Subject: Ride-on laser screed for our hire fleet

We hire concrete machines to floor contractors from depots across Europe. We need a ride-on laser screed with a 2.5 m head: plow, auger and vibrating beam. Customers' own crews drive it, badly at times, and it comes back caked. We would take 150 a year.

It lays slabs 75 to 300 mm thick, with falls up to 5 % across the head, within 3 mm of the laser plane. Our receivers clamp to 42 to 50 mm tube. The plow must stand 2,500 N of drag and the auger must give 290 N m, with 60 kg of concrete stuck to the head and a 120 kg operator aboard. It should leave as few ruts as possible, keep every wheel on the ground over 100 mm bumps, travel at 2.5 km/h and drive up 20 % loading ramps. Summer sites reach 35 °C.

It has to pass doors 3.2 m wide and 2.1 m high, fit a 4.2 m bay and weigh no more than 1,100 kg. Our depots service 12 V electrics, and hydraulics up to 160 bar, so please stay within those. It needs the CE mark. If the operator leaves the seat or hits the stop, it must stand braked with the head held.

We can pay €25,000 each, without receivers. Our fitters should be able to replace worn or bent parts with ordinary tools.

We understand that you and your suppliers cover casting, forging, moulding, machining, pressing, sheet and tube work, welding, extrusion, coating, hydraulics and electronics, as others in your trade do.

**Design reasoning**

## What the head pulls on

The worst working case is the head fully down: 2,500 N on the plow, 290 N m on the auger and 60 kg of concrete clinging. I expect the head to weigh about 200 kg, so 260 loaded. A boom would keep the wheels out of the concrete, but at 4 m reach it puts 260 × 4 = 1,040 kg m ahead of the front axle. Within 1,100 kg, the other 900 kg and the operator, some 0.9 m behind that axle, give 920. It tips. So the machine drives through the concrete and drags a close-coupled head after it.

The 3.2 m doors admit a rigid head, so I need no folding joint in the beam. The 4.2 m bay leaves room for the operator behind the engine, looking forward over a low hood.

## Two ruts instead of four

With steered front wheels on a 1,280 wheelbase, the rear wheels cut in by 0.37 m on a 2.4 m radius and leave four ruts. I joint the frame in the middle instead. Both axles lie 640 from the pin, so the rear wheels follow the front ones. The 50/24 steering cylinder gives 1,511 mm² × 11 N/mm² = 16.6 kN. Its lever is shortest at one end of the 30° travel, 0.147 m, which leaves 2.4 kN m. Scrubbing an axle with locked wheels takes 0.6 × 5.3 kN × 0.49 m = 1.6.

The front axle swings 8° either way on a lengthwise pin: 980 × sin 8° = 136 mm between its wheels. Its cylinder floats in travel. When jogged it gives at least 10.4 kN × 0.27 m = 2.8 kN m, against an estimated 2.0 to lift a rear wheel.

Each wheel has a 315 cm³ orbital motor with its own bearings and a spring-applied brake. Four times 480 N m on a 0.34 m radius is 5.6 kN. The plow takes 2.5, and I allow 2.1 for rolling in wet concrete. Two driven wheels would give 2.8 and stall. A 500 cm³ motor on the same 36 L/min would fall to about 2.1 km/h. A flow divider stops one light wheel from taking all the oil.

## Holding grade on two rods

Each end of the head gets its own lift and its own receiver mast, with the lifts 1,450 apart. Ordinary cylinders beside guide columns would work, but they need more pieces and move faster one way than the other. I use one 40 mm rod right through each cylinder. It is guide, piston rod and mast post in one, with equal areas up and down.

The rod is sized by the drag. Taken at half the plow's height and shared equally, that is 1,250 N × 0.62 m = 775 N m at the lower bush with the head down. At the cross hole for the piston pin 700 N m remain, on 3.6 cm³: 195 MPa. Seen from the front, the plow sits 155 left of centre, so the left rod sees about 235. Drag at the plow's very edge would make it 280, and the hole's rim about doubles that to 560. Quenched and tempered 42CrMo4 yields at 650 or more, so it bears a single pull; fatigue is still to be worked out. The 63 bore follows from the rod, and its 20 kN at 110 bar is far more than the head weighs.

When the lifts differ by their whole 350 stroke, the feet of two parallel rods would have to be 1,492 apart instead of 1,450. Two fixed barrels would bind, so the left one is bolted fast and the right one swings on trunnions. A third cylinder pitches the head. Its relief at 5.4 kN on a lever of at least 0.26 m gives 1.4 kN m, against 2,500 N × 0.228 m = 570 N m from drag at the plow's very edge.

## Strike, trim, close

The plow leaves concrete 17 above the beam's sole, the auger cuts it to 6, and the beam closes the rest. A 200 cm³ motor turns the auger directly at 150 rpm on 30 L/min, so there is no chain to clog. Its nose reaches inside the auger, and its bearings carry that end.

The beam is a hollow aluminium extrusion. A section of about 3,000 mm² weighs 20 kg at 2.5 m; in steel it would be 60. The exciter's 0.82 kg at 9 mm offset gives 0.0074 kg m, or 2,000 N at 5,000 rpm. On a 48 kg beam unit that moves the sole 0.15 mm; the steel one would move little more than half as far. The beam floats 20 mm in guides on rubber springs, and its hangers stand on rubber pads.

## Oil, wires and heat

A 23 kW air-cooled petrol engine drives a travel pump and a 57 L/min gear pump. Auger, vibrator and both lifts need 30 + 13 + 13 = 56. I estimate 7.5 kW of heat at full auger load. The cooler sheds 0.22 kW per kelvin, so the oil settles 34 K above the outside air, which it draws through its own grille.

Hoses and harness cross close to the steering pin, with at least 60 mm to spare at full lock; only the stiff suction hose has none, as it runs straight over the pin and just bends. The head's hoses arch forward, and the auger's and vibrator's have quick couplings. Seat switch and controller together earth the valve relay. When it drops out, the spring brakes close and check valves hold the lifts.

## Building 150 for the price

Cast frames would need patterns that 150 a year hardly repay. I build them from laser-cut plate and sawn box tube, welded, with bores and threads finished by drilling, reaming and tapping. The price also makes me share pieces: steering and axle tilt use the same pin, bushes and boss; both axles use the same folded beam; one fork plate serves both lifts. Rods, glands and pins are turned or ground. Hood and cowl are folded sheet. Engine, pumps, motors, valves, small cylinders, bearings and seals are bought.

Frames are welded and painted first. The front axle is hung in its frame, the two frames are pinned together, and the wheels go on. Power unit, cowl and console follow, then the lifts, the lower cross member, the head and last the beam. Plow, wing, hangers and auger motor unbolt. The cowl has two doors and a lift-off lid.

## Against the brief

- Head 2.5 m: met.
- Slabs 75 to 300 with 5 % fall: missed above about 250. The lifts reach them all, as the sole runs from 25 to 375 above ground and the fall moves each lift only 36 from the middle. The axle ends stand 270 above ground, though, so in slabs over about 250 they drag through the concrete ahead of the head. Before release the axles must ride 300 + 20 - 270 = 50 higher, on larger wheels, to clear a 300 slab with the same 20 to spare, and the lifts must sit 50 lower and 50 farther ahead in the frame, to keep their reach and hold the pitched plow off the tyres. The wheels then push with 4 × 480 N m / 0.39 m = 4.9 kN against 2.5 + 2.1 = 4.6, which is to be tested. Still to be worked out are the larger wheels, the side plates that carry the cross beam, and the courses of the hoses and leads from frame to head. The model doesn't have these changes yet: it still shows the lower axles, the smaller wheels and the lifts in their old place.
- Within 3 mm of the laser: to be tested.
- Receiver clamps: not sure, as the 42 mm masts can fall below 42 within their tolerance; they must become 45 tube.
- Drag 2,500 N: the rods bear a single pull by calculation, 560 MPa of 650 at the worse one's pin hole, but their fatigue isn't shown yet; the auger's side thrust on top of it, and the head's sheet and welds, are to be tested.
- Auger 290 N m: met; the motor is good for 400.
- Operator 120 kg: met; 1,200 N × 0.29 m on the post's 8.9 cm³ is 39 MPa, of S235's 235.
- Ruts: met, one pair. Bumps of 100: met, 136.
- Speed: met, 3.3 km/h. Ramp: met for drive, about 2 kN of 5.6; brake holding to be tested.
- 35 °C: oil near 70 °C, to be tested.
- Size: met, 2.85 wide and 3.7 long over the hoses, 1.85 high with the masts turned over. Upright they would stand near 2.3.
- Mass: about 900 kg by estimate, to be weighed.
- 12 V and 160 bar: met; the lift barrel's wall sees 16 × 63 / 10 = 101 MPa, and at most 3 × 101 = 303 beside its port holes, of S355's 355.
- Stop and empty seat: provided for; CE assessment to be done.
- Repairs: plow, wing, beam, hangers, wheels and whole auger unbolt. The cover's end housings are welded on, so a bent one misses this until they are bolted. Rough driving and caked returns: to be tested.
- €25,000: to be costed before release. Plate frames, shared pieces and bought hydraulics serve it.

Weak spots still open: the head is wider than a lorry's bed, so it travels separately or as a wide load; the buyer has yet to say if that will do. Steering while screeding slows the auger; if that marks the slab, the gear pump must grow, and the engine with it, as both pumps already take 58 of its 61 N m. The tilt cylinder can lift a rear wheel but not a front one. The beam's estimated first bending mode, near 65 Hz, lies below the 83 Hz running speed, so each start passes through it; how hard that strains the beam must be measured. At the right, the plow ends 220 short of the beam's end, so there the auger alone takes the concrete down, and the beam's last 15 run past the flight; the plow must be lengthened if trial strips stand high there.

design.py (build123d, millimetres) builds the pieces and their assembly, and ends with product, the parts list, where each made piece names the folder of its shop programs. Its other words: bodies: what moves as one, the first standing still; joins: how the copies of a body hold; joints: a tree, each at 0 in the pose drawn; stops: copies that meet at the end of a range; loops: pins that close a linkage; rolls: how it runs on the floor; springs: their two ends; cables: drawn only; order: each copy with the way it comes from, and how far; show: about six seconds of the product at work; along: threaded on before the wire is fixed; carries: the load of its use; yearly: how many are made in a year; spec: the ratings, loads, sizes and flows of such a product; drives: what moves each axis; tools: tool points with their payload. Part 1 of 6:

FILE: design.py
"""Ride-on hydraulic laser screed with a 2.5 m head.

x runs across the machine, y from the elevation cylinders back to the operator, z up from the floor."""
from math import cos, radians, sin, tan

from build123d import *


X, Y, Z = Vector(1, 0, 0), Vector(0, 1, 0), Vector(0, 0, 1)
SIDES = (-1, 1)
PITCH = {3: 0.5, 5: 0.8, 6: 1, 8: 1.25, 10: 1.5, 12: 1.75, 16: 2, 20: 2.5}  # ISO 261 coarse
CLEAR = {3: 3.2, 5: 5.5, 6: 6.6, 8: 9, 10: 11, 12: 13.5}  # ISO 273 medium
HEX_HEAD = {6: (10, 4), 8: (13, 5.3), 10: (16, 6.4), 12: (18, 7.5)}  # ISO 4017: across flats, height
NUT_H = {6: 5.2, 8: 6.8, 10: 8.4, 12: 10.8}  # ISO 4032
LOCK_NUT_H = {6: 7, 8: 9.2, 10: 11.4, 12: 14.4}  # ISO 7040
RIVET_NUT, RIVET_PLAIN = {6: (9, 12), 8: (11, 15), 10: (13, 18)}, 5  # hole and length, and the length without thread
HOSE_D, AUGER_HOSE_D, MAIN_HOSE_D, SUCTION_D = 14, 18, 20, 44  # outside; their bores are 8, 12.7 (one braid), 12.7 (two) and 35
FINE = 1.5  # pitch of ports, glands and panel threads
PORT, MAIN_PORT, SUCTION_PORT, PORT_DEPTH = 14, 18, 42, 12  # ISO 9974-1 ports M14 x 1.5, M18 x 1.5 and M42 x 2
SPOT_FACE, SPOT_DEPTH = {PORT: 26, MAIN_PORT: 30}, 1  # the flat seat of a fitting's captive sealing ring
# ISO 8434-1 fittings 10L and 15L, by their port: the adapter's hexagon, the swivel nut's thread and hexagon, the tube, and the ferrule's diameter and length
FITTING, NUT_SEAT, NUT_THREAD_L, NUT_L = {PORT: (19, 16, 19, 12, 18, 28), MAIN_PORT: (24, 22, 27, 15, 25, 32)}, 10, 8, 14
HOSE_END_L, ELBOW = {PORT: 55, MAIN_PORT: 64}, {PORT: (62, 40), MAIN_PORT: (66, 45)}  # from the port's face; an elbow's reach and rise
PANEL_THREAD = 22  # IEC 60947-5-1 panel devices
SAE_PILOT, SAE_BOLTS = 82.55, 106.4  # SAE J744 size A flange
TAPPING_D, TAPPING_PILOT = 4.8, 3.8
WASHER_10, THICK_WASHER_10, THICK_WASHER_12, CONICAL_WASHER = (10.5, 20, 2), (10.5, 25, 4), (13, 30, 6), (10.5, 23, 2.5)  # ISO 7089, DIN 7349 and DIN 6796
SLIP = 0.05  # off the shaft, in running and sliding fits
SHIM_T = 1  # a side, where a piece goes over or into the beam: 0.5 to 1.5 is fitted, as the extrusion falls

# Vibrating beam, about the middle of its sole under the exciter
GRADE = 375
BEAM = Vector(115, -470, GRADE)
BEAM_L, BEAM_LEFT, BEAM_W, BEAM_H = 2500, -1315, 180, 103
BEAM_DECK, BEAM_WALL, BEAM_LIP = 67, 5, 25
BEAM_END_HOLES = (-1295, -1225, 1160)
BRIDGE_W, BRIDGE_T, BRIDGE_TOP, BRIDGE_FOOT, BRIDGE_BOLT_X, BRIDGE_BOLT_Z = 106, 4, 111, 66, 40, 80
BUFFER_D, BUFFER_H, FLOAT = 42, 40, 20
POST_D, POST_BASE_D, POST_Y, BEAM_CAP_T = 16, 22, (-35, 60), 3
GUIDE_D, GUIDE_BORE, GUIDE_L, GUIDE_DROP, GUIDE_PLAY, CUSHION_T = 24, 18, 25, 17, 0.15, 4

# Exciter: 55 x 44 steel, 9 off centre, is 0.0074 kg m and gives 2,000 N at 5,000 rpm. Those 83 Hz lie above the beam's first bending mode (about 65 Hz clean,
#   and 40 under 60 kg of concrete), below its second (110 or more), and at twice the modes on the hanger pads (33 and 43), which pass on a third of the force
BASE_L, BASE_T, BASE_BOLT_X, BASE_BOLT_Z = 780, 6, (-103, 0, 103), 88
BASE_BAR, BASE_SHIM, BASE_GAP = (600, 20, 30), (260, 28), 2  # the plate stands clear of the beam's walls, so that its ends can't beat on them
BASE_Z = BEAM_H + BASE_GAP
BASE_TOP, BASE_BAR_Z = BASE_Z + BASE_T, BASE_Z - BASE_BAR[2] / 2
EXCITER_Z = 185
HOUSING_X, HOUSING_T, HOUSING_GAP, HOUSING_FOOT_Y, HOUSING_BOLT = 60, 25, 4, 45, 53
BEARING_ID, BEARING_OD, BEARING_W, HOUSING_BORE = 25, 52, 18, 44  # self-aligning ball bearing 2205
SHAFT_D, SHAFT_HALF, SHAFT_FLAT, FLAT_W, TANG, TANG_L = 30, 78, 1.5, 12, 6, 8
BEARING_SEAT, SLIDING_SEAT, BEARING_BORE, BEARING_FLOAT = BEARING_ID + 0.01, BEARING_ID - 0.015, BEARING_OD - 0.02, 1  # k5, g6 and N7
WEIGHT_D, WEIGHT_T, WEIGHT_OFF = 55, 44, 9
GUARD_L, GUARD_T, GUARD_EAVE, GUARD_TOP, GUARD_SCREW_X, GUARD_SCREW_Z = 175, 2, 193, 235, 30, 176
GUARD_HALF = BEAM_W / 2 - 2
GUARD_POST_T, GEAR_FLANGE_HALF, GEAR_FLANGE_T, CAP_T = 6, 65, 8, 3

# Auger cover, about the middle of its top
HEAD = Vector(0, -75, 588)
COVER_HALF, COVER_W, COVER_H, COVER_T = 1191, 290, 168, 4
COVER_LEFT, COVER_RIGHT, BAND_END, BAND_T = -1315, 1383, 1268, 3
FLANGE_T, FLANGE_PROUD, RIB_T, LIP_T = 8, 12, 6, 5
HOUSING_START = COVER_HALF + FLANGE_T
WALL_Y = COVER_W / 2
EYE = (1360, 25)
HEAD_SENSOR, HEAD_SENSOR_BOLT = (72, 15), 38
WING_ROOT, WING_BEND, WING_L, WING_ANGLE, WING_T, WING_Z = -1206, -1272, 145, 45, 4, (-188, -8)
WING_BOLTS = [(-1248, -28), (-1225, -28), (-1248, -154)]
PLOW_LEFT, PLOW_RIGHT, PLOW_GAP, PLOW_T, PLOW_TOP = -1385, 1075, 20, 5, 35
PLOW_EDGE = GRADE + 17 - HEAD.Z
PLOW_Y = WALL_Y + PLOW_GAP
PLOW_BOLT_X, PLOW_BOLT_Z, PLOW_SPACER, PLOW_SET = (-1100, -400, 300, 1000), -70, (30, 120), 10  # set up or down by 10
COVER_WEB_T, COVER_WEB_GAP = 8, (30, 10)  # beside and over the auger
BRACE_LEGS, BRACE_T = (84, 94), 3  # along the cover's top and down its front wall
TAB_STUD, TAB_T, STUD_L, STUD_COLLAR, THIN_NUT_H = (-1296, 110), 5, 50, 3, 5
TAB_Z = STUD_COLLAR + PLOW_SET + THIN_NUT_H
COVER_BOLT = (-1176, -134)

# Hangers, about the middle of each plate's face
HANGER_SPAN, HANGER_Z, HANGER_BOLT_X, HANGER_BOLT_Z, HANGER_SET = 1450, 500, 47, 48, 5
HANGER_X = [BEAM.X + s * HANGER_SPAN / 2 for s in SIDES]
PAD_D, PAD_T, PAD_STUD, PAD_TAP, HANGER_T = 50, 20, 25, 11, 8
HANGER_Y = HEAD.Y - WALL_Y - PAD_T - HANGER_T
ARM_L, ARM_W, ARM_CHEEK_T, ARM_WEB_T = 292, 44, 5, 6
ARM_WEB_Z = GRADE + BRIDGE_TOP + BUFFER_H - HANGER_Z
GUIDE_TOP = BUFFER_H - GUIDE_DROP + GUIDE_L
POST_L = GUIDE_TOP + CUSHION_T

# Auger: its flight runs 6 above the sole of the beam
AUGER_D, AUGER_TUBE, AUGER_WALL, AUGER_PITCH, AUGER_TURNS, FLIGHT_T = 180, 90, 4, 180, 14, 5
AUGER_Z = GRADE + 6 + AUGER_D / 2 - HEAD.Z
AUGER_LEFT, AUGER_L = -1235, 2445
AUGER_RIGHT = AUGER_LEFT + AUGER_L
STUB_D, STUB_PLUG, CUP_PLUG, STUB_COLLAR, DRIVE_D, DRIVE_L = 35, 30, 50, 5, 32, 46
PILLOW_X, PILLOW_H, PILLOW_FOOT, PILLOW_BOLTS, PILLOW_SLOT = -1282, 47.6, 18, 127, (20, 17)  # UCP207
INSERT_OD, INSERT_ENDS, INSERT_SCREW = 50, (-17.5, 25.4), 19.5
WALL_T, MOTOR_WALL_X = 12, 1305
ORBITAL_FLANGE, ORBITAL_L, ORBITAL_NOSE, ORBITAL_SHOULDER = 14, 80, (75, 70), 84  # behind and before the flange
DOG_FLATS, DOG_PLAY, DOG_COLLAR, DOG_SOCKET_L, DRIVE_KEY, KEYWAY = 46, 0.4, (66, 20), 22, 10, 3.3  # DIN 6885 key 10 x 8
DOG_GROOVE, DOG_POINT, DOG_SCREW_L, DOG_SCREWS = (57, 7.5), (7, 5), 16, (-30, 30)  # for two DIN 561 screws, at these angles from straight down
DRIVE_SHAFT_END, END_WASHER = ORBITAL_SHOULDER + DRIVE_L - 1, (13.5, 44, 4)  # ISO 7094
DOG_X = MOTOR_WALL_X + WALL_T - ORBITAL_SHOULDER
CUP_BORE, CUP_RELIEF, CUP_FLOOR, CUP_L = 79, 60, DOG_X - DOG_COLLAR[1] - AUGER_RIGHT, MOTOR_WALL_X - 4 - AUGER_RIGHT
CUP_MOUTH, CUP_SEAL, CUP_STEP, CUP_NIPPLE, CORE_PLUG_H = (100, 13), (90, 10), 30, 52, 10  # DIN 3760 seal 75 x 90 x 10

# Elevation cylinders, about the foot of each barrel
ROD_X, STROKE = 725, 350
BARREL_Z, BARREL_L, BARREL_D, BORE, ROD_D = 713, 580, 73, 63, 40
GLAND_FLANGE, GLAND_L, GLAND_THREAD, NOSE_D = 8, 98, 66, 52
BARREL_THREAD_L, GLAND_THREAD_Z = 24, (12, 30)
CORD, GROOVE_W, GROOVE_D, SEAL_Z, ROD_SEAL_Z = 3.5, 4.6, 2.9, 44, 22
SCRAPER_GROOVE, SCRAPER_LAND, SCRAPER_H = (48, 4.1), (46, 1.5), 7  # diameter and width, for a wiper 40 x 48 x 4/7
ROD_SEAL, PISTON_SEAL, ROD_BUSH = (48, 6.3), (52, 4.2), (44, 50)  # ISO 5597 and ISO 7425-1 grooves, and an ISO 3547 bush
ROD_GROUND, GLAND_BORE = ROD_D - 0.08, ROD_D + 0.3  # the rod is f7 once it is chromed
PISTON_L = BARREL_L + 2 * GLAND_FLANGE - 2 * GLAND_L - STROKE
PISTON_Z = BARREL_Z + BARREL_L + GLAND_FLANGE - GLAND_L - PISTON_L
PISTON_SEAL_Z, SEAT_SEAL_Z, WEAR_BAND_Z, WEAR_BAND = 32, 43, 19.5, (60, 12.2)
PISTON_PIN_D, PISTON_PIN_L = 10, 55  # ISO 2338, under the wear band
ROD_FOOT_Z, ROD_TOP_Z = 598, 1803
ROD_LEAD_IN = (0.4, 3)  # deep and long; it is ground, and the seals go on over a fitting sleeve
PIPE_D, PIPE_WALL, PIPE_X, PIPE_R, PIPE_IN, BARREL_PORTS = 10, 1.5, 57, 15, 34, (89, 527)
BLOCK_Z, BLOCK_H, BLOCK_W, BLOCK_PORTS, BLOCK_PORT_DEPTH, PIPE_SOCKET = 128, 72, 40, (19, 53), 23, 8
MAST_X, MAST_D, MAST_WALL, MAST_L, MAST_ARM_T, GUSSET_T, MAST_BOSS_D, MAST_BOSS_H = 115, 42, 3, 478, 10, 5, 32, 9
KNOB_D, KNOB_STUD, KNOB_TAP = 44, 39, 25

# Cross beam
CROSS_Z, CROSS_HALF, CROSS_W, CROSS_H, CROSS_WALL = 750, 665, 100, 80, 4
FORK_L, FORK_H, FORK_T, FORK_SPAN, FORK_BOLT_X, FORK_BOLT_Z = 210, 90, 10, 110, 35, 26
COLLAR_L, COLLAR_W, COLLAR_H, COLLAR_BORE, COLLAR_TAP = 96, CROSS_W - 0.2, CROSS_H - 6, BARREL_D + 0.2, 18
TRUNNION_D, TRUNNION_HOLE, TRUNNION_SEAT, TRUNNION_L = 20, 20.1, 25, 24
FORK_SLEEVE_D, FORK_SLEEVE_HOLE, FORK_PLAY = 16, 16.2, 0.6
FORK_SEAT_D, FORK_SEAT_DEPTH, FORK_LEAD_IN = 16.1, 4, 0.5  # for the ends of the sleeves, which are EN 10305-1 tube 16 x 2.5
FORK_SLEEVE_L = CROSS_W + FORK_PLAY + 2 * FORK_SEAT_DEPTH
CROSS_TOP = CROSS_Z + CROSS_H / 2
LAMP_X, LAMP_Y, CLAMP_X, CLAMP_Y, CLAMP_H, CLAMP_BOLT, SENSOR_BOLT = 408, -5, (-225, 185), 22, 47, 38, (28, 30)
CLAMP_WAYS, AUGER_WAYS = [(u, v) for v in (13, 34) for u in (-21, 0, 21)], (5, 2)

# Lower cross member, about the middle of the pitch axis
GIMBAL_Z = 620
YOKE_TUBE, YOKE_WALL, YOKE_Y, YOKE_Z = 50, 5, -130, 71
FOOT_IN, FOOT_CHEEK_T, FOOT_PLATE_T, FOOT_FRONT, FOOT_BACK, FOOT_LOW, FOOT_HIGH = 35, 15, 8, -62, 42, -18, 42
ROD_FOOT_W, ROD_FOOT_ENDS, FOOT_SCREW_Z, FOOT_NOTCH = 52, (-11, 21), 14, 14
FOOT_OUT = FOOT_IN + FOOT_CHEEK_T
YOKE_HALF = ROD_X - FOOT_OUT
PITCH_PIN, STEER_PIN, CLEVIS_PIN = (24, 12, 15), (32, 20, 28), (24, 12, 21)  # across flats, thread and its length
PIN_HOLE, BRACKET_T, PITCH_PIN_D, PITCH_PLAY, PITCH_BUSH_D = 16, 8, 20, 0.3, 26
BRACKET_GAPS = (1, 4)  # the left foot box locates the head, and the right one floats between its brackets
LUG_PLATE, LUG_PLATE_T, LUG_BOLT_X, EAR_T, EAR_BOLT = (104, 50), 8, 37, 6, (-185, 96)
PITCH_X, PITCH_TOP, LUG_GAP, LUG_T, LUG_REACH, YOKE_LUG_T = -128, (-275, 80), 26, 10, 42, 8
FORK_GAP = FOOT_BACK - FOOT_FRONT - 2 * FOOT_PLATE_T
PITCH_ENDS = Vector(PITCH_X, HEAD.Y - WALL_Y - LUG_PLATE_T - LUG_REACH, 450), Vector(PITCH_X, PITCH_TOP[0], GIMBAL_Z + PITCH_TOP[1])

# Running gear
TYRE_D, TYRE_W, TYRE_LUGS, TRACK = 680, 90, 42, 980
AXLE_Z, FRONT_Y, REAR_Y, HINGE_Y = TYRE_D / 2, 540, 1820, 1180  # front axle and hinge
RIM_D, RIM_T, DISC_T, SPOKES, WHEEL_PCD, WHEEL_BOLTS = 530, 5, 8, 6, 100, 5
HUB_L, HUB_D, HUB_FLANGE_D, HUB_FLANGE_T, HUB_PILOT, WHEEL_SHAFT, WHEEL_KEY = 60, 60, 130, 14, 70, 32, 10
HUB_X = TRACK / 2 + DISC_T / 2 - HUB_L
AXLE_HOLE_X, AXLE_HOLE_D = 150, 70  # the hoses' way into an axle
AXLE_HALF, AXLE_W, AXLE_TOP, AXLE_LOW, AXLE_T, AXLE_END_T = 400, 168, 90, -48, 6, 10
PIVOT_D, BUSH_D, BUSH_L, BUSH_FLANGE, BOSS_D, BOSS_L, PIVOT_GAP, PIVOT_HEAD = 40, 48, 40, 4.5, 70, 180, 190, (56, 6)
PLATE_T = 10
LASHING_AT, LASHING_HOLE = (360, REAR_Y - 60), (28, 148, 18)
PIVOT_GRIP, PIVOT_TAP = PIVOT_GAP + 2 * PLATE_T, 23
FORK_GRIP, LUG_GRIP = FOOT_BACK - FOOT_FRONT, LUG_GAP + 2 * LUG_T
TILT_TOP, TILT_LUG_X, TILT_PAD_T = (-80, 330), -245, 12
TILT_ENDS = Vector(TILT_TOP[0], FRONT_Y, AXLE_Z + TILT_TOP[1]), Vector(TILT_LUG_X, FRONT_Y, AXLE_Z + AXLE_TOP + TILT_PAD_T + LUG_REACH)
STEER_ENDS, STEER_PIN_D, STEER_EYE_W = (Vector(200, 810, 365), Vector(200, 1280, 365)), 25, 25
STEER_BOSS_W, STEER_PILOT, FLOOR_RIB_H, DECK_RIB_H = 50, 12, 32, 48

# Front frame and hood
DECK_Z, DECK_T = AXLE_Z + AXLE_TOP, 6
FRAME_HALF, SIDE_T, SIDE_TOP = 345, 10, 690
TUB_FRONT, TUB_BACK, HINGE_Z = FRONT_Y + PIVOT_GRIP / 2, 1080, 510
STEER_BOSS_L = DECK_Z - STEER_ENDS[0].Z - STEER_EYE_W / 2 - 0.5
SOCKET, FLOOR_HOLE = (250, 700), (298, 1008)
AXLE_WINDOW, HINGE_WINDOW, WINDOW_R, NOTCH_HALF, NOTCH_Z = (85, 322, 115, 300), (140, 260, 444, 560), 20, 235, 628  # ways for hoses and harness
HOOD_Z, HOOD_T, HOOD_HALF, HOOD_FRONT, HOOD_CREASE, HOOD_TAIL, HOOD_TAIL_HALF, HOOD_SCREW_X = 702, 3, 337, 624, 1150, 180, 215, 280
HOOD_SLOT, HOOD_SLOT_X, HOOD_SLOT_Y = (164, 116), 167, 885
TRIM_DEEP, TRIM_WALL, TRIM_GRIP = 10, 3, 0.2
TANK, TANK_L, TANK_W, TANK_H, TANK_T, TANK_FOOT = Vector(-122, 862, DECK_Z + DECK_T), 420, 370, 210, 3, 26  # 31 litres
TANK_PORTS, TANK_BOSS_H, TANK_THREAD = [(-45, 23), (17, 133), (177, 18)], 10, 27  # filler, under the hood's left slot, and two case drains
SUCTION_AT, SUMP_AT, SUMP_HOLE = (-TANK.X, 123), (-100, 0), 60  # the stiff suction hose runs over the steering pin
FILTER_AT, FILTER_HOLE, FILTER_PCD, FILTER_FLANGE, FILTER_TURN = (62, -87), 110, 136, (160, 7), -5
TANK_BOLTS = [(u * 170, v * (TANK_W + TANK_FOOT) / 2) for u in SIDES for v in SIDES]
MANIFOLD, MANIFOLD_L, MANIFOLD_W, MANIFOLD_H = Vector(205, 845, DECK_Z + DECK_T), 360, 80, 80
STATIONS = [50 * k for k in range(-3, 4)]
AUGER, VIBRATOR, LEFT_LIFT, RIGHT_LIFT, PITCH_STATION, TILT, STEERING = range(7)  # the stations, from the front
SANDWICH_HALF, SANDWICH_T, SANDWICHES = 42, 40, (1, 1, 1, 1, 2, 2, 2)  # plates under each valve
VALVE_BOLTS, VALVE_AB, VALVE_PT, VALVE_H = [(u, s * v) for u, v in ((-21.5, 15.5), (19, 16.25)) for s in SIDES], 8.75, 10.4, 22  # ISO 4401 size 03
GALLERY_X, GALLERY_Z, GALLERY_D, WORK_PORT_Z = 20, 32, 14, 58
WORK_PORTS, OIL_WAYS = (MAIN_PORT, *[PORT] * 6), {PORT: (6, 8), MAIN_PORT: (7.5, 9)}  # by port: the drillings under the valve, and to the port
MANIFOLD_BOLTS, MANIFOLD_TAP, VALVE_TAP = [(0, -125), (0, 125)], 17, 10

# Rear frame, about the steering pin under the deck
REAR = Vector(0, HINGE_Y, DECK_Z)
DECK_HALF, DECK_END = 353, 1610  # leaves 690 for the legs, from the backrest to the cowl
RAIL_W, RAIL_H, RAIL_WALL, RAIL_START = 40, 60, 4, 400
RAIL_IN, RAIL_TOP = DECK_HALF - RAIL_W, DECK_T + RAIL_H
WEB_ANGLE, WEB_T = 39.5, 8
SEAT_LEAN, SEAT_Z, SEAT_PLATE_T, SEAT_BOLT, SEAT_GUSSET_H = 15, 400, 6, 75, 120
SEAT_Y = DECK_END - RAIL_W / 2 + (SEAT_Z - RAIL_TOP) * tan(radians(SEAT_LEAN))
SEAT_POST_L = (SEAT_Z - RAIL_TOP) / cos(radians(SEAT_LEAN))
MOUNT_H, CRANK_H, ENGINE_Y, BELL_L, BELL_PCD, PUMP_L, TANDEM_BOLTS, TAILPIPE = 30, 132, 690, 100, 165, 150, 90, (262, 180)
CRANK_Z = DECK_T + MOUNT_H + CRANK_H
ENGINE_BOLTS = [(u * 105, v) for u in SIDES for v in (60, 260)]
SHELF_Y, SHELF_W, SHELF_LEFT, SHELF_FOOT, SHELF_TOP, SHELF_T, SHELF_BOLT_Y, RAIL_BOLT_Z = 525, 210, -150, 36, 360, 3, 70, 44
RAIL_X = RAIL_IN + RAIL_W / 2
COOLER_Y, COOLER_Z, COOLER_CORE, COOLER_BOLT, COOLER_FAN = 600, 210, (270, 320, 65), (60, 152), 250
COOLER_WINDOW, COOLER_SEAL, COOLER_FOAM, COOLER_GAP, GRILLE = (260, 244), 12, 7.3, 5.5, (16, 16, 11)  # the grille's slots: count, pitch and width
SHELF_LEG_X, SHELF_LEG_L = DECK_HALF - COOLER_GAP - SHELF_T, 380
OIL_DRAIN, OIL_DRAIN_HOLE = (0, 160), 60  # the engine's
TRAY, TRAY_LIP, SHIELD_H, TRAY_DRAIN, DRAIN_HOLE, PETROL_AT, PETROL_HOLE = (-146, 308, 388, 646), 25, 235, (-130, 402), 20, (60, 30), 20
FUEL_TANK, FUEL_X, BATTERY, BATTERY_AT, BATTERY_STRAP_X = (390, 205, 220), 81, (129, 238, 200), (-220, 595), -240
RELAY_AT, RELAY_BOLT = (150, 480), 55
STRAP_W, STRAP_T, STRAP_FOOT, FUEL_STRAP_Y, FUEL_GROOVE = 30, 2, 32, SHELF_Y + 45, 4

# Cowl and lid, about the same point
SKIN, CORNER_LAP = 2, 1.7  # two flanges run on into their corner, and are welded there
NOSE_Y, NOSE_HALF, COWL_HALF, COWL_LOW, COWL_TOP, COWL_BACK = 160, 130, DECK_HALF + SKIN, 30, 623, 1120
CORNER_Y = NOSE_Y + COWL_HALF - NOSE_HALF
PANEL_FRONT, PANEL_BACK, PANEL_FLANGE = 440, 1090, 42
PANEL_Y = (PANEL_FRONT + PANEL_BACK) / 2
COWL_SCREW_Y, CONSOLE_BOLT_Y, LATCH_Y, LATCH_Z = (-280, 0, 280), (150, 290), 195, 525
DOOR, DOOR_OPENING, DOOR_BOLT, DOOR_Y, DOOR_Z = 420, (380, 40), 192, 870, 285
ENGINE_CONTROLS, CONTROL_Z = (130, -130), 575  # throttle and choke
GATE_HALF, GATE_TOP, GATE_R = 218, 343, 22
LID_HALF, LID_RIDGE, LID_BACK, LID_NOSE, LID_NOSE_HALF, LID_SLOPE, LID_RIM, LID_SKIRT = 372, 430, 842, 136, 136, 17, 22, 44
LID_STRAP_X, LID_STRAP_W, LID_STRAP_T, NOSE_SCREW_Z, LID_SCREW_Y, LID_STOP = 78, 36, 4, 460, 270, (570, 598)
LID_PIN_D, LID_PIN_L, LID_WASHER, LID_SLIDE, KEEPER_D, KEEPER_L = 10, 5, (18, 1.6), 14, 10, 12
HANDLE_Y, HANDLE_HALF, HANDLE_H, HANDLE_D, HANDLE_R = 785, 52, 26, 8, 14
VENT, VENT_PITCH, VENT_ROWS = (12, 52), 34, (495, 565, 635, 705)

# Console, about the middle of its underside
CONSOLE = Vector(0, 2170, DECK_Z + COWL_TOP)
CONSOLE_L, CONSOLE_W, CONSOLE_SEAM, CONSOLE_H = 696, 260, 75, 107
HINGE_X, HINGE_SCREW = 172, 14
SEAL_GAP, SEAL_SQUEEZE, SEAL_LIP, GROMMET_SQUEEZE = 2, 0.3, (2, 12), 0.9
STAY_ENDS = [(110, 35), (-70, 90)]  # 188 apart, and 290 with the top open 105 degrees
LEVER_X, LEVER_Y, LEVER_PIVOT, LEVER_SCREW, GRIP_Z, GRIP_D, GRIP_L, GRIP_RISE = 203, 30, -15, 42, 62, 16, 140, 5
HAND_GUARD, HAND_GUARD_AT = (136, 50, 88), (275, 100)
DISPLAY_AT, DISPLAY_SCREW = (0, 25), 68
KEY_AT, BEACON_AT, STOP_AT = (-315, -60), (122, -85), (270, 38)
STEM_TOP = GRIP_Z + 7
TOGGLE_X, TOGGLE_Z, TOGGLE_THREAD = [-290 + 42 * k for k in range(6)], 42, 12
BOARD_L, BOARD_W, BOARD_T, STANDOFF_D, STANDOFF_H, HARNESS_HOLE, HARNESS_HOLE_D = 240, 150, 1.6, 4.2, 8, (-170, 60), 40
BOARD_HOLES = [(u, v * 69) for u in (-114, 0, 114) for v in SIDES]
HARNESS_WAYS = [(-6, 0, 12), (9, -6, 8), (5, 8, 6)]  # coils, supply and sensors: place in the hole, and diameter
BOARD_PLUGS = {"supply": (-104, 22), "left coils": (-36, 56), "right coils": (52, 56), "sensors": (-104, -15), "key": (-90, -62), "left lever": (-66, -62), "toggles": (-35, -62),
               "display": (23, -62), "lamp": (45, -62), "right lever": (66, -62), "stop": (92.5, -62)}

# Bought units: hose ports as (mouth, the way out), and other places that hoses and cables reach
GEAR_PORTS = [((0, 42, 72), Y), ((0, 12, 112), Z), ((42, 10, 92), X)]
WHEEL_PORTS = [((u, v, -195), -Z) for u, v in ((-20, 20), (20, 20), (0, -20))]  # A, B and the brake
AUGER_PORTS = [((0, s * 22, -ORBITAL_L), -Z) for s in SIDES]
PUMP_PORTS = [((-65, -25, 110), -X), ((65, 20, 80), X), ((-65, 20, 80), -X), ((-38, 60, 68), Y)]  # B, brake release, charge inlet and case drain
BRAKE_COIL, BRAKE_COIL_D, BRAKE_COIL_L = (0, -60, 100), 32, 42  # under the travel pump
COOLER_PORTS = [((s * 105, 15 - COOLER_CORE[1] / 2, COOLER_CORE[2]), Z) for s in SIDES]
GEAR_PUMP_PORTS, RELIEF_COIL = [((0, -22, 115), Z), ((0, 22, 115), Z), ((0, 50, 80), Y)], (0, -50, 80)  # pressure, suction and the relief valve's outlet
DIVIDER, FLANGE_PORT, FLANGE_SEAL = (65, 120, -45, 5, 84, 148), (-20, 116), (23, 1.9)  # on the travel pump's port A, and the recess for its O-ring
DIVIDER_BOLTS = [(FLANGE_PORT[0] + u * 16, FLANGE_PORT[1] + v * 12) for u in SIDES for v in SIDES]
DIVIDER_PORTS = [((x, FLANGE_PORT[0], z), way) for z, way in ((DIVIDER[4], -Z), (DIVIDER[5], Z)) for x in (106, 80)]  # rear right and left, front right and left
RAM_D, RAM_PORTS, STEER_RAM_D, STEER_PORTS = 50, (45, 150), 60, (60, 290)
WIDE_EYE, NARROW_EYE = (36, FORK_GAP - 1, PIN_HOLE), (38, LUG_GAP - 1, PIN_HOLE)  # across, wide, bore
COUPLING_L, VALVE_TOP, LOAD_SENSOR_L, LOAD_PORT, LOCK_COIL = 150, 78, 42, [((0, -23, SANDWICH_T / 2), -Y)], (36, 62)
SPOUT_Z, FILTER_SPOUT, SUCTION_SPOUT, DRAIN_SPOUT = 22, 75, 60, 40
WHEEL_SHAFT_END = HUB_X + HUB_L - AXLE_HALF - 2
BATTERY_POSTS, LENS = [(35, -90), (35, 90)], (-42, 42, 34, 88)

# Places that two pieces share
BRIDGE_BOLTS = [s * HANGER_SPAN / 2 + u * BRIDGE_BOLT_X for s in SIDES for u in SIDES]
HOUSING_FEET = [(s * (HOUSING_X + HOUSING_T / 2), u * HOUSING_FOOT_Y) for s in SIDES for u in SIDES]
HANGER_BOLTS = [(x + u * HANGER_BOLT_X, HANGER_Z + v * HANGER_BOLT_Z) for x in HANGER_X for u in SIDES for v in SIDES]
COVER_WEB_X = [PITCH_X + s * (LUG_GAP + LUG_T) / 2 for s in SIDES] + HANGER_X
HEAD_SENSOR_BOLTS = [(HEAD_SENSOR[0] + s * HEAD_SENSOR_BOLT, HEAD_SENSOR[1]) for s in SIDES]
FLIGHT_W = (AUGER_D - AUGER_TUBE) / 2
FLIGHT_R = (AUGER_TUBE + FLIGHT_W) / 2 + 0.1
RIM_W = TYRE_W - 10
LONG_PIPE = [(PIPE_X, 0, BLOCK_Z + BLOCK_H - PIPE_SOCKET), (PIPE_X, 0, BARREL_PORTS[1]), (PIPE_IN, 0, BARREL_PORTS[1])]
SHORT_PIPE = [(PIPE_X, 0, BLOCK_Z + PIPE_SOCKET), (PIPE_X, 0, BARREL_PORTS[0]), (PIPE_IN, 0, BARREL_PORTS[0])]
LAMP_BOLTS = [(s * LAMP_X, LAMP_Y - 14) for s in SIDES]
CLAMP_BOLTS = [(x + s * CLAMP_BOLT, CLAMP_Y) for x in CLAMP_X for s in SIDES]
SENSOR_BOLTS = [(s * SENSOR_BOLT[0], SENSOR_BOLT[1]) for s in SIDES]
HOOD_SCREWS = [(s * HOOD_SCREW_X, y) for y in (TUB_FRONT - PLATE_T / 2, TUB_BACK + PLATE_T / 2) for s in SIDES]
STRAP_BOLT = STRAP_FOOT - 9
FUEL_BOLTS = [(FUEL_X + s * (FUEL_TANK[0] / 2 - FUEL_GROOVE + STRAP_BOLT), FUEL_STRAP_Y) for s in SIDES]
SHELF_BOLTS = [(RAIL_X, COOLER_Y + s * (SHELF_LEG_L / 2 - 13)) for s in SIDES]
SHELF_FOOT_BOLTS = [(SHELF_LEFT + SHELF_FOOT - 14, SHELF_Y + y) for y in (-SHELF_BOLT_Y, 0)]
BATTERY_BOLTS = [(BATTERY_STRAP_X, BATTERY_AT[1] + s * (BATTERY[1] / 2 + STRAP_BOLT)) for s in SIDES]
RELAY_BOLTS = [(RELAY_AT[0], RELAY_AT[1] + s * RELAY_BOLT) for s in SIDES]
LUG_BOLTS = [(PITCH_X + s * LUG_BOLT_X, PITCH_ENDS[0].Z - HEAD.Z) for s in SIDES]
BRACE_SPANS = [(a + COVER_WEB_T / 2, b - COVER_WEB_T / 2) for a, b in ((HANGER_X[0], COVER_WEB_X[0]), (COVER_WEB_X[1], HANGER_X[1]))]
LID_NORMAL = Z.rotate(Axis.X, LID_SLOPE)
LID_RISE = Y.rotate(Axis.X, LID_SLOPE)
HANDLE_PATH = [(-HANDLE_HALF, 0, -2 * SKIN), (-HANDLE_HALF, 0, HANDLE_H), (HANDLE_HALF, 0, HANDLE_H), (HANDLE_HALF, 0, -2 * SKIN)]
CONSOLE_BOLT_X = COWL_HALF - PANEL_FLANGE + 10
CONSOLE_BOLTS = [(s * CONSOLE_BOLT_X, HINGE_Y + PANEL_Y + y - CONSOLE.Y) for s in SIDES for y in CONSOLE_BOLT_Y]
PANEL_SCREWS = [(s * LEVER_X + u * LEVER_SCREW, LEVER_Y) for s in SIDES for u in SIDES] + [(DISPLAY_AT[0] + s * DISPLAY_SCREW, DISPLAY_AT[1]) for s in SIDES]
GRIP_AXIS = X.rotate(Axis.Y, -GRIP_RISE)
STAY_EYES = [Vector(-y, z) for y, z in STAY_ENDS]


# ---- Features that the pieces share ----

def at(point, way=Z, across=None):
    """A place whose z runs along way."""
    way = Vector(way).normalized()
    across = Vector(across or (Y if abs(way.X) > 0.9 else X))
    return Location(Plane(point, x_dir=across - way * across.dot(way), z_dir=way))


def outline(points, corner=fillet):
    """A closed sketch. A third number in a point rounds or breaks that corner."""
    with BuildSketch() as sketch:
        Polygon(*[p[:2] for p in points], align=None)
        for u, v, size in (p for p in points if len(p) > 2 and p[2]):
            corner(sketch.vertices().sort_by_distance((u, v, 0))[0], size)
    return sketch.sketch


def mirrored(half):
    """The points of an outline that is symmetric about its upright axis."""
    return half + [(-p[0], *p[1:]) for p in reversed(half) if p[0]]


def rectangle(u0, u1, v0, v1, r=0):
    return [(u0, v0, r), (u1, v0, r), (u1, v1, r), (u0, v1, r)]


def plate(plane, points, t, mode=Mode.ADD):
    extrude(plane * outline(points), t, dir=plane.z_dir, mode=mode)


def spin(points, mode=Mode.ADD):
    """A turned body about z, from (radius, z, chamfer)."""
    revolve(Plane.XZ * outline(points, chamfer), Axis.Z, mode=mode)


def block(x0, x1, y0, y1, z0, z1, r=0, mode=Mode.ADD):
    plate(Plane.XY.offset(z0), rectangle(x0, x1, y0, y1, r), z1 - z0, mode)


def rounds(points, way, d, length, mode=Mode.ADD):
    with Locations([at(p, way) for p in points]):
        Cylinder(d / 2, length, align=(Align.CENTER, Align.CENTER, Align.MIN), mode=mode)


def holes(points, way, d, depth):
    rounds(points, way, d, depth, Mode.SUBTRACT)


def drilled(mouth, way, d, depth):
    """A blind hole with the point of a 118 degree drill."""
    with Locations(at(mouth, way)):
        add(revolve(Plane.XZ * outline([(0, -2), (d / 2, -2), (d / 2, depth), (0, depth + 0.3 * d)]), Axis.Z, mode=Mode.PRIVATE), mode=Mode.SUBTRACT)


def tapped(points, way, d, depth):
    """Blind threads, drilled three pitches deeper."""
    holes(points, way, d, depth)
    holes(points, way, round(d - PITCH[d], 1), depth + 3 * PITCH[d])


def spot_faced_port(mouth, way, d, depth):
    """A hose port, drilled to depth from the face."""
    holes([mouth], way, SPOT_FACE[d], SPOT_DEPTH)
    holes([mouth], way, d, SPOT_DEPTH + PORT_DEPTH)
    drilled(mouth, way, d - FINE, depth)


def slots(plane, centres, length, width, t, angle=0):
    with BuildSketch(plane) as sketch:
        with Locations(centres):
            SlotOverall(length, width, rotation=angle)
    extrude(sketch.sketch, t, dir=plane.z_dir, mode=Mode.SUBTRACT)


def hexagon(z, across_flats, height, mode=Mode.ADD):
    with BuildSketch(Plane.XY.offset(z)) as sketch:
        RegularPolygon(across_flats / 2, 6, major_radius=False)
    extrude(sketch.sketch, height, mode=mode)


def box_tube(plane, w, h, wall, length):
    plate(plane, rectangle(-w / 2, w / 2, -h / 2, h / 2, 2 * wall), length)
    plate(plane, rectangle(wall - w / 2, w / 2 - wall, wall - h / 2, h / 2 - wall, wall), length, Mode.SUBTRACT)


def folded(plane, path, t, r, length):
    """Sheet of one section. The metal lies to the left of the path, and r is the inside radius."""
    points = [Vector(p) for p in path]
    ways = [(b - a).normalized() for a, b in zip(points, points[1:])]
    near, far = [], []
    for p, before, after in zip(points, [ways[0], *ways], [*ways, ways[-1]]):
        q = p + Z.cross(before + after) * (t / (1 + before.dot(after)))
        turn = before.cross(after).Z
        radii = (0, 0) if abs(turn) < 1e-6 else (r + t, r) if turn > 0 else (r, r + t)
        near.append((p.X, p.Y, radii[0]))
        far.append((q.X, q.Y, radii[1]))
    plate(plane, near + far[::-1], length)


def bend(plane, a, b, angle, t, r):
    """Bends a panel's edge a-b (metal to its left) toward the plane's normal. Gives the flange's plane: x from b to a, y outward."""
    a, b = plane.from_local_coords(a), plane.from_local_coords(b)
    hinge = Axis(b + plane.z_dir * (r + t), a - b)
    root = Plane(b, x_dir=a - b, z_dir=plane.z_dir)
    section = Plane(b, x_dir=a - b, z_dir=-root.y_dir) * outline(rectangle(0, (a - b).length, 0, t))
    revolve(section, hinge, angle)
    origin = hinge.position + (b - hinge.position).rotate(Axis((0, 0, 0), hinge.direction), angle)
    return Plane(origin, x_dir=a - b, z_dir=plane.z_dir.rotate(Axis((0, 0, 0), hinge.direction), angle))


def pan(plane, length, width, height):
    """A tray with four walls. Its corners are welded shut and dressed, and the beads are left out"""
    u, v, wall = length / 2 - 2 * SKIN, width / 2 - 2 * SKIN, height - 2 * SKIN
    corners = [(-u, -v), (u, -v), (u, v), (-u, v)]
    plate(plane, corners, SKIN)
    for a, b, side in zip(corners, corners[1:] + corners[:1], (2 * u, 2 * v) * 2):
        plate(bend(plane, a, b, 90, SKIN, SKIN), rectangle(-CORNER_LAP, side + CORNER_LAP, 0, wall), SKIN)


def wire(path, r, d, bore=0):
    """Rod or tube, bent along a path."""
    with BuildLine() as line:
        FilletPolyline(*path, radius=r)
    with BuildSketch(Plane(path[0], z_dir=Vector(path[1]) - Vector(path[0]))) as section:
        Circle(d / 2)
        if bore:
            Circle(bore / 2, mode=Mode.SUBTRACT)
    sweep(section.sketch, line.line)


def square(u, v):
    return [(a * u, b * v) for a in SIDES for b in SIDES]


def circle_of(d, count, start=0):
    return [(d / 2 * cos(radians(start + 360 * k / count)), d / 2 * sin(radians(start + 360 * k / count))) for k in range(count)]


def on_z(points, z):
    return [(u, v, z) for u, v in points]


# ---- Vibrating beam and exciter ----

def make_vibrating_beam():
    half, inner = BEAM_W / 2, BEAM_W / 2 - BEAM_WALL
    end = Plane.YZ.offset(BEAM_LEFT)
    with BuildPart() as beam:
        # A trailing lip in front, and a ski edge behind that rides up on the concrete
        plate(end, [(-half - BEAM_LIP, 0, 1), (half - 20, 0, 10), (half, 14, 5), (half, BEAM_H, 1), (inner, BEAM_H, 1), (inner, BEAM_DECK, 2),
                    (-inner, BEAM_DECK, 2), (-inner, BEAM_H, 1), (-half, BEAM_H, 1), (-half, 11, 3), (-half - BEAM_LIP, 4, 1)], BEAM_L)
        plate(end, rectangle(-inner, -2, BEAM_WALL, BEAM_DECK - 4, 3), BEAM_L, Mode.SUBTRACT)  # chambers
        plate(end, [(2, BEAM_WALL, 3), (half - 22, BEAM_WALL, 5), (inner, 17, 3), (inner, BEAM_DECK - 4, 3), (2, BEAM_DECK - 4, 3)], BEAM_L, Mode.SUBTRACT)
        bolts = [(x, BASE_BOLT_Z) for x in BASE_BOLT_X] + [(x, BRIDGE_BOLT_Z) for x in BRIDGE_BOLTS]
        holes([(x, -half, z) for x, z in bolts], Y, CLEAR[10], BEAM_W)
        holes([(x, -half, 86) for x in BEAM_END_HOLES], Y, CLEAR[8], BEAM_WALL)
    return beam.part


def make_beam_cap():
    """Keeps mortar out of the beam's chambers"""
    half = BEAM_W / 2
    with BuildPart() as cap:
        plate(Plane.YZ.offset(-BEAM_CAP_T / 2), [(-half, 0), (half - 20, 0, 10), (half, 14, 5), (half, BEAM_DECK), (-half, BEAM_DECK)], BEAM_CAP_T)
    return cap.part


def beam_shim(length, height, bolts):
    plate(Plane.XZ.offset(-SHIM_T / 2), rectangle(-length / 2, length / 2, -height / 2, height / 2, 2), SHIM_T)
    holes([(x, -SHIM_T / 2, 0) for x in bolts], Y, CLEAR[10], SHIM_T)


def make_bridge_shim():
    with BuildPart() as shim:
        beam_shim(BRIDGE_W, 2 * (BRIDGE_BOLT_Z - BRIDGE_FOOT), [s * BRIDGE_BOLT_X for s in SIDES])
    return shim.part


def make_exciter_shim():
    with BuildPart() as shim:
        beam_shim(*BASE_SHIM, BASE_BOLT_X)
    return shim.part


def make_bridge():
    half = BEAM_W / 2 + SHIM_T + BRIDGE_T
    with BuildPart() as bridge:
        folded(Plane.YZ.offset(-BRIDGE_W / 2), [(half, BRIDGE_FOOT), (half, BRIDGE_TOP), (-half, BRIDGE_TOP), (-half, BRIDGE_FOOT)], BRIDGE_T, BRIDGE_T, BRIDGE_W)
        holes([(s * BRIDGE_BOLT_X, -half, BRIDGE_BOLT_Z) for s in SIDES], Y, CLEAR[10], 2 * half)
        holes([(0, y, BRIDGE_TOP) for y in POST_Y], -Z, CLEAR[10], BRIDGE_T)
    return bridge.part


def make_float_post():
    """The hanger's guide slides on it, between the shoulder and the rubber cushion on top"""
    bore, r, shoulder = CLEAR[10] / 2, (POST_D - GUIDE_PLAY) / 2, BUFFER_H - GUIDE_DROP - FLOAT
    with BuildPart() as post:
        spin([(bore, 0), (POST_BASE_D / 2, 0, 0.5), (POST_BASE_D / 2, shoulder), (r, shoulder), (r, POST_L, 0.5), (bore, POST_L)])
    return post.part


def make_float_guide():
    """Hangs from the hanger's web into the buffer. Its bush keeps the beam's sole flat against the drag"""
    with BuildPart() as guide:
        spin(rectangle(GUIDE_BORE / 2, GUIDE_D / 2, 0, GUIDE_L, 0.5))
    return guide.part


def make_exciter_plate():
    with BuildPart() as base:
        block(-BASE_L / 2, BASE_L / 2, -BEAM_W / 2, BEAM_W / 2, 0, BASE_T, 3)
        holes(on_z(HOUSING_FEET, 0), Z, CLEAR[10], BASE_T)
    return base.part


def make_exciter_bar():
    """Under the plate, inside each wall of the beam. It runs on past its bolts, and stiffens the plate's ends"""
    length, width, height = BASE_BAR
    with BuildPart() as bar:
        Box(length, width, height)
        holes([(x, -width / 2, BASE_BOLT_Z - BASE_BAR_Z) for x in BASE_BOLT_X], Y, 10, width)
    return bar.part


def make_exciter_housing(stock=0):
    """Shuts one end of the guard. z is the shaft's axis, the bearing goes in at z = 0, and stock is what the blank has under its foot"""
    foot, half, top = BASE_TOP - EXCITER_Z - stock, GUARD_HALF - GUARD_T - HOUSING_GAP, GUARD_TOP - GUARD_T - HOUSING_GAP - EXCITER_Z
    with BuildPart() as housing:
        plate(Plane.XY, mirrored([(half, foot), (half, 5, 5), (38, top, 5)]), HOUSING_T)
        spin([(0, 0), (BEARING_BORE / 2 + 0.5, 0), (BEARING_BORE / 2, 0.5), (BEARING_BORE / 2, BEARING_W), (HOUSING_BORE / 2, BEARING_W),
              (HOUSING_BORE / 2, HOUSING_T), (0, HOUSING_T)], Mode.SUBTRACT)
        holes([(s * HOUSING_BOLT, 0, 0) for s in SIDES], Z, 8, HOUSING_T)
        tapped([(s * HOUSING_FOOT_Y, foot, HOUSING_T / 2) for s in SIDES], Y, 10, 18)
    return housing.part

def make_exciter_shaft():
    """A flat for the weight's set screw, and a slot for the motor's tang. The bearing by the motor locates it, and the other one floats"""
    tight, sliding, body, free = BEARING_SEAT / 2, SLIDING_SEAT / 2, (SHAFT_D - SLIP) / 2, BEARING_FLOAT - HOUSING_X
    with BuildPart() as shaft:
        spin([(0, -SHAFT_HALF), (sliding, -SHAFT_HALF, 0.8), (sliding, free), (body, free, 0.5), (body, HOUSING_X, 0.5), (tight, HOUSING_X),
              (tight, SHAFT_HALF, 0.8), (0, SHAFT_HALF)])
        block(SHAFT_D / 2 - SHAFT_FLAT, SHAFT_D, -SHAFT_D, SHAFT_D, -FLAT_W / 2, FLAT_W / 2, mode=Mode.SUBTRACT)
        block(-SHAFT_D, SHAFT_D, -TANG / 2, TANG / 2, SHAFT_HALF - TANG_L, SHAFT_HALF, mode=Mode.SUBTRACT)
    return shaft.part


def make_exciter_weight():
    with BuildPart() as weight:
        rounds([(WEIGHT_OFF, 0, -WEIGHT_T / 2)], Z, WEIGHT_D, WEIGHT_T)
        holes([(0, 0, -WEIGHT_T / 2)], Z, SHAFT_D, WEIGHT_T)
        holes([(0, 0, 0)], X, 8, WEIGHT_D)
    return weight.part


def exciter_flange(t):
    plate(Plane.XY, mirrored([(GEAR_FLANGE_HALF, -12, 8), (GEAR_FLANGE_HALF, 12, 8), (0, 42, 30)]) + [(0, -42, 30)], t)
    holes([(s * HOUSING_BOLT, 0, 0) for s in SIDES], Z, CLEAR[8], t)


def make_bearing_cap():
    with BuildPart() as cap:
        exciter_flange(CAP_T)
    return cap.part


def make_guard_post():
    with BuildPart() as post:
        plate(Plane.XZ.offset(-GUARD_POST_T / 2), rectangle(-48, 48, BASE_TOP, GUARD_SCREW_Z + 11), GUARD_POST_T)
        holes([(s * GUARD_SCREW_X, -GUARD_POST_T / 2, GUARD_SCREW_Z) for s in SIDES], Y, 6, GUARD_POST_T)
    return post.part


def make_exciter_guard():
    with BuildPart() as guard:
        folded(Plane.YZ.offset(-GUARD_L / 2), mirrored([(GUARD_HALF, BASE_TOP + 5), (GUARD_HALF, GUARD_EAVE), (41, GUARD_TOP)]), GUARD_T, GUARD_T, GUARD_L)
        holes([(s * GUARD_SCREW_X, -GUARD_HALF, GUARD_SCREW_Z) for s in SIDES], Y, CLEAR[6], 2 * GUARD_HALF)
    return guard.part


# ---- Hangers ----

def make_hanger_plate():
    """Its slots set this end of the beam to the auger's height"""
    with BuildPart() as back:
        plate(Plane.XZ.offset(-HANGER_T), rectangle(-62, 62, -70, 70, 12), HANGER_T)
        slots(Plane.XZ.offset(-HANGER_T), square(HANGER_BOLT_X, HANGER_BOLT_Z), CLEAR[10] + 2 * HANGER_SET, CLEAR[10], HANGER_T, 90)
    return back.part


def make_hanger_cheek():
    low = ARM_WEB_Z - 5
    with BuildPart() as cheek:
        plate(Plane.YZ.offset(-ARM_CHEEK_T / 2), [(0, -55), (0, 70), (-25, 70, 20), (-ARM_L, low + 19, 3), (-ARM_L, low, 3), (-95, low, 60), (-15, -55, 10)], ARM_CHEEK_T)
    return cheek.part


def make_hanger_web():
    with BuildPart() as web:
        block(-ARM_W / 2, ARM_W / 2, -ARM_L, 0, 0, ARM_WEB_T)
        holes([(0, BEAM.Y + y - HANGER_Y, 0) for y in POST_Y], Z, GUIDE_D + 0.2, ARM_WEB_T)
    return web.part


# ---- Auger cover, plow and wing ----

def channel(x0, x1, grow=0, t=COVER_T):
    path = mirrored([(WALL_Y + grow, -COVER_H), (WALL_Y + grow, grow)])
    folded(Plane.YZ.offset(x0), path, t, 2 * COVER_T if grow else COVER_T, x1 - x0)


def arch(inside, t):
    """A rib round the cover. inside: how far it reaches into the cover's wall."""
    out, inn = WALL_Y + FLANGE_PROUD, WALL_Y - inside
    r = 2 * COVER_T
    plate(Plane.YZ.offset(-t / 2), [(out, -COVER_H), (out, FLANGE_PROUD, 16), (-out, FLANGE_PROUD, 16), (-out, -COVER_H),
                                    (-inn, -COVER_H), (-inn, -inside, r), (inn, -inside, r), (inn, -COVER_H)], t)


def make_auger_cover():
    with BuildPart() as cover:
        channel(-COVER_HALF, COVER_HALF)
        holes([(x, -WALL_Y, z - HEAD.Z) for x, z in HANGER_BOLTS], Y, RIVET_NUT[10][0], COVER_T)
        holes([(x, -WALL_Y, z) for x, z in LUG_BOLTS], Y, CLEAR[10], COVER_T)
        holes([(COVER_BOLT[0], -WALL_Y, COVER_BOLT[1])], Y, CLEAR[6], COVER_T)
        holes(on_z(HEAD_SENSOR_BOLTS, 0), -Z, CLEAR[6], COVER_T)
    return cover.part


def make_cover_web():
    """Carries the moment of a pitch lug or a hanger round the cover's thin wall"""
    half, side, top = WALL_Y - COVER_T, AUGER_D / 2 + COVER_WEB_GAP[0], AUGER_Z + AUGER_D / 2 + COVER_WEB_GAP[1]
    with BuildPart() as web:
        plate(Plane.YZ.offset(-COVER_WEB_T / 2), mirrored([(side, top, top - AUGER_Z), (side, -COVER_H), (half, -COVER_H), (half, -COVER_T, COVER_T + 1)]), COVER_WEB_T)
    return web.part


def cover_brace(start, end):
    """Closes the cover's front corner to a box from web to web, so that the head doesn't twist between pitch cylinder and hangers"""
    corner = Vector(COVER_T - WALL_Y, -COVER_T)
    a, b = corner + X * BRACE_LEGS[0], corner - Y * BRACE_LEGS[1]
    inward = Z.cross(b - a).normalized() * BRACE_T
    plate(Plane.YZ.offset(start), [(p.X, p.Y) for p in (a, b, b + inward, a + inward)], end - start)


def make_short_brace():
    with BuildPart() as brace:
        cover_brace(*BRACE_SPANS[0])
    return brace.part


def make_long_brace():
    with BuildPart() as brace:
        cover_brace(*BRACE_SPANS[1])
    return brace.part


def make_left_housing():
    with BuildPart() as housing:
        channel(COVER_LEFT, -HOUSING_START)
        holes([(PILLOW_X, s * PILLOW_BOLTS / 2, 0) for s in SIDES], -Z, CLEAR[12], COVER_T)
        holes([(x, -WALL_Y, z) for x, z in WING_BOLTS], Y, CLEAR[8], COVER_T)
    return housing.part


def make_right_housing():
    with BuildPart() as housing:
        channel(HOUSING_START, COVER_RIGHT)
        holes([(*EYE, 0)], -Z, CLEAR[8], COVER_T)
    return housing.part


def make_housing_band():
    with BuildPart() as band:
        channel(HOUSING_START, BAND_END, BAND_T, BAND_T)
    return band.part


def make_cover_flange():
    with BuildPart() as flange:
        arch(COVER_T + 8, FLANGE_T)
    return flange.part


def make_cover_rib():
    with BuildPart() as rib:
        arch(0, RIB_T)
    return rib.part


def make_end_lip():
    with BuildPart() as lip:
        plate(Plane.YZ, mirrored([(WALL_Y, -24, 3), (WALL_Y, 0, 2 * COVER_T)]), LIP_T)
    return lip.part


def make_motor_wall():
    """Stands beyond the beam's end, and carries the auger's drive end on the motor's own bearings"""
    half = WALL_Y - COVER_T
    with BuildPart() as wall:
        plate(Plane.YZ, mirrored([(60, AUGER_Z - 64, 10), (half, 10 - COVER_H), (half, -COVER_T, COVER_T + 1)]), WALL_T)
        holes([(0, 0, AUGER_Z)], X, SAE_PILOT + 0.25, WALL_T)
        holes([(0, s * SAE_BOLTS / 2, AUGER_Z) for s in SIDES], X, 12, WALL_T)
    return wall.part


def make_pivot_bracket():
    foot = HEAD.Z - GIMBAL_Z
    with BuildPart() as bracket:
        plate(Plane.YZ.offset(-BRACKET_T / 2), [(-208, foot), (58, foot), (58, 0, 10), (22, 32, 20), (-22, 32, 20), (-60, 12, 20), (-208, 0, 8)], BRACKET_T)
        holes([(-BRACKET_T / 2, 0, 0)], X, PITCH_BUSH_D, BRACKET_T)
    return bracket.part


def make_pitch_bush():
    with BuildPart() as bush:
        spin(rectangle(PITCH_PIN_D / 2, (PITCH_BUSH_D + 0.06) / 2, 0, BRACKET_T, 0.5))
    return bush.part


def make_lug_plate():
    """The foot of the pitch cylinder's lower clevis."""
    width, height = LUG_PLATE
    with BuildPart() as foot:
        plate(Plane.XZ, rectangle(-width / 2, width / 2, -height / 2, height / 2, 10), LUG_PLATE_T)
        holes([(s * LUG_BOLT_X, 0, 0) for s in SIDES], -Y, CLEAR[10], LUG_PLATE_T)
    return foot.part


def make_ram_lug():
    """z is the pin's axis, and the foot lies toward -y."""
    with BuildPart() as lug:
        with BuildSketch(Plane.XY.offset(-LUG_T / 2)):
            Circle(20)
            with Locations((0, -LUG_REACH / 2)):
                Rectangle(40, LUG_REACH)
            Circle(PIN_HOLE / 2, mode=Mode.SUBTRACT)
        extrude(amount=LUG_T)
    return lug.part


def make_plow():
    with BuildPart() as plow:
        folded(Plane.YZ.offset(PLOW_LEFT), [(PLOW_Y + 45, PLOW_TOP), (PLOW_Y, PLOW_TOP), (PLOW_Y, PLOW_EDGE + 60), (PLOW_Y + 35, PLOW_EDGE)], PLOW_T, 10, PLOW_RIGHT - PLOW_LEFT)
        slots(Plane.XZ.offset(-PLOW_Y - PLOW_T), [(x, PLOW_BOLT_Z) for x in PLOW_BOLT_X], CLEAR[12] + 2 * PLOW_SET, CLEAR[12], PLOW_T, 90)
    return plow.part


def make_plow_end():
    with BuildPart() as end:
        plate(Plane.YZ, [(0, PLOW_EDGE + 20, 10), (45, PLOW_EDGE, 3), (55, PLOW_TOP + 8, 5), (0, PLOW_TOP, 5)], PLOW_T)
    return end.part


def make_plow_spacer():
    """An upright bar on the cover's back. The plow is set to height on it"""
    width, height = PLOW_SPACER
    with BuildPart() as spacer:
        Box(width, PLOW_GAP, height)
        holes([(0, -PLOW_GAP / 2, 0)], Y, 12, PLOW_GAP)
    return spacer.part


def make_plow_tab():
    """Ties the plow's overhanging end to a stud on the left housing, between two nuts that set its height."""
    x, y = TAB_STUD
    with BuildPart() as tab:
        plate(Plane.XY, [(PLOW_LEFT - 8, y - 22, 15), (x + 22, y - 22, 15), (x + 22, PLOW_Y), (PLOW_LEFT + 10, PLOW_Y)], TAB_T)
        holes([(x, y, 0)], Z, CLEAR[10], TAB_T)
    return tab.part
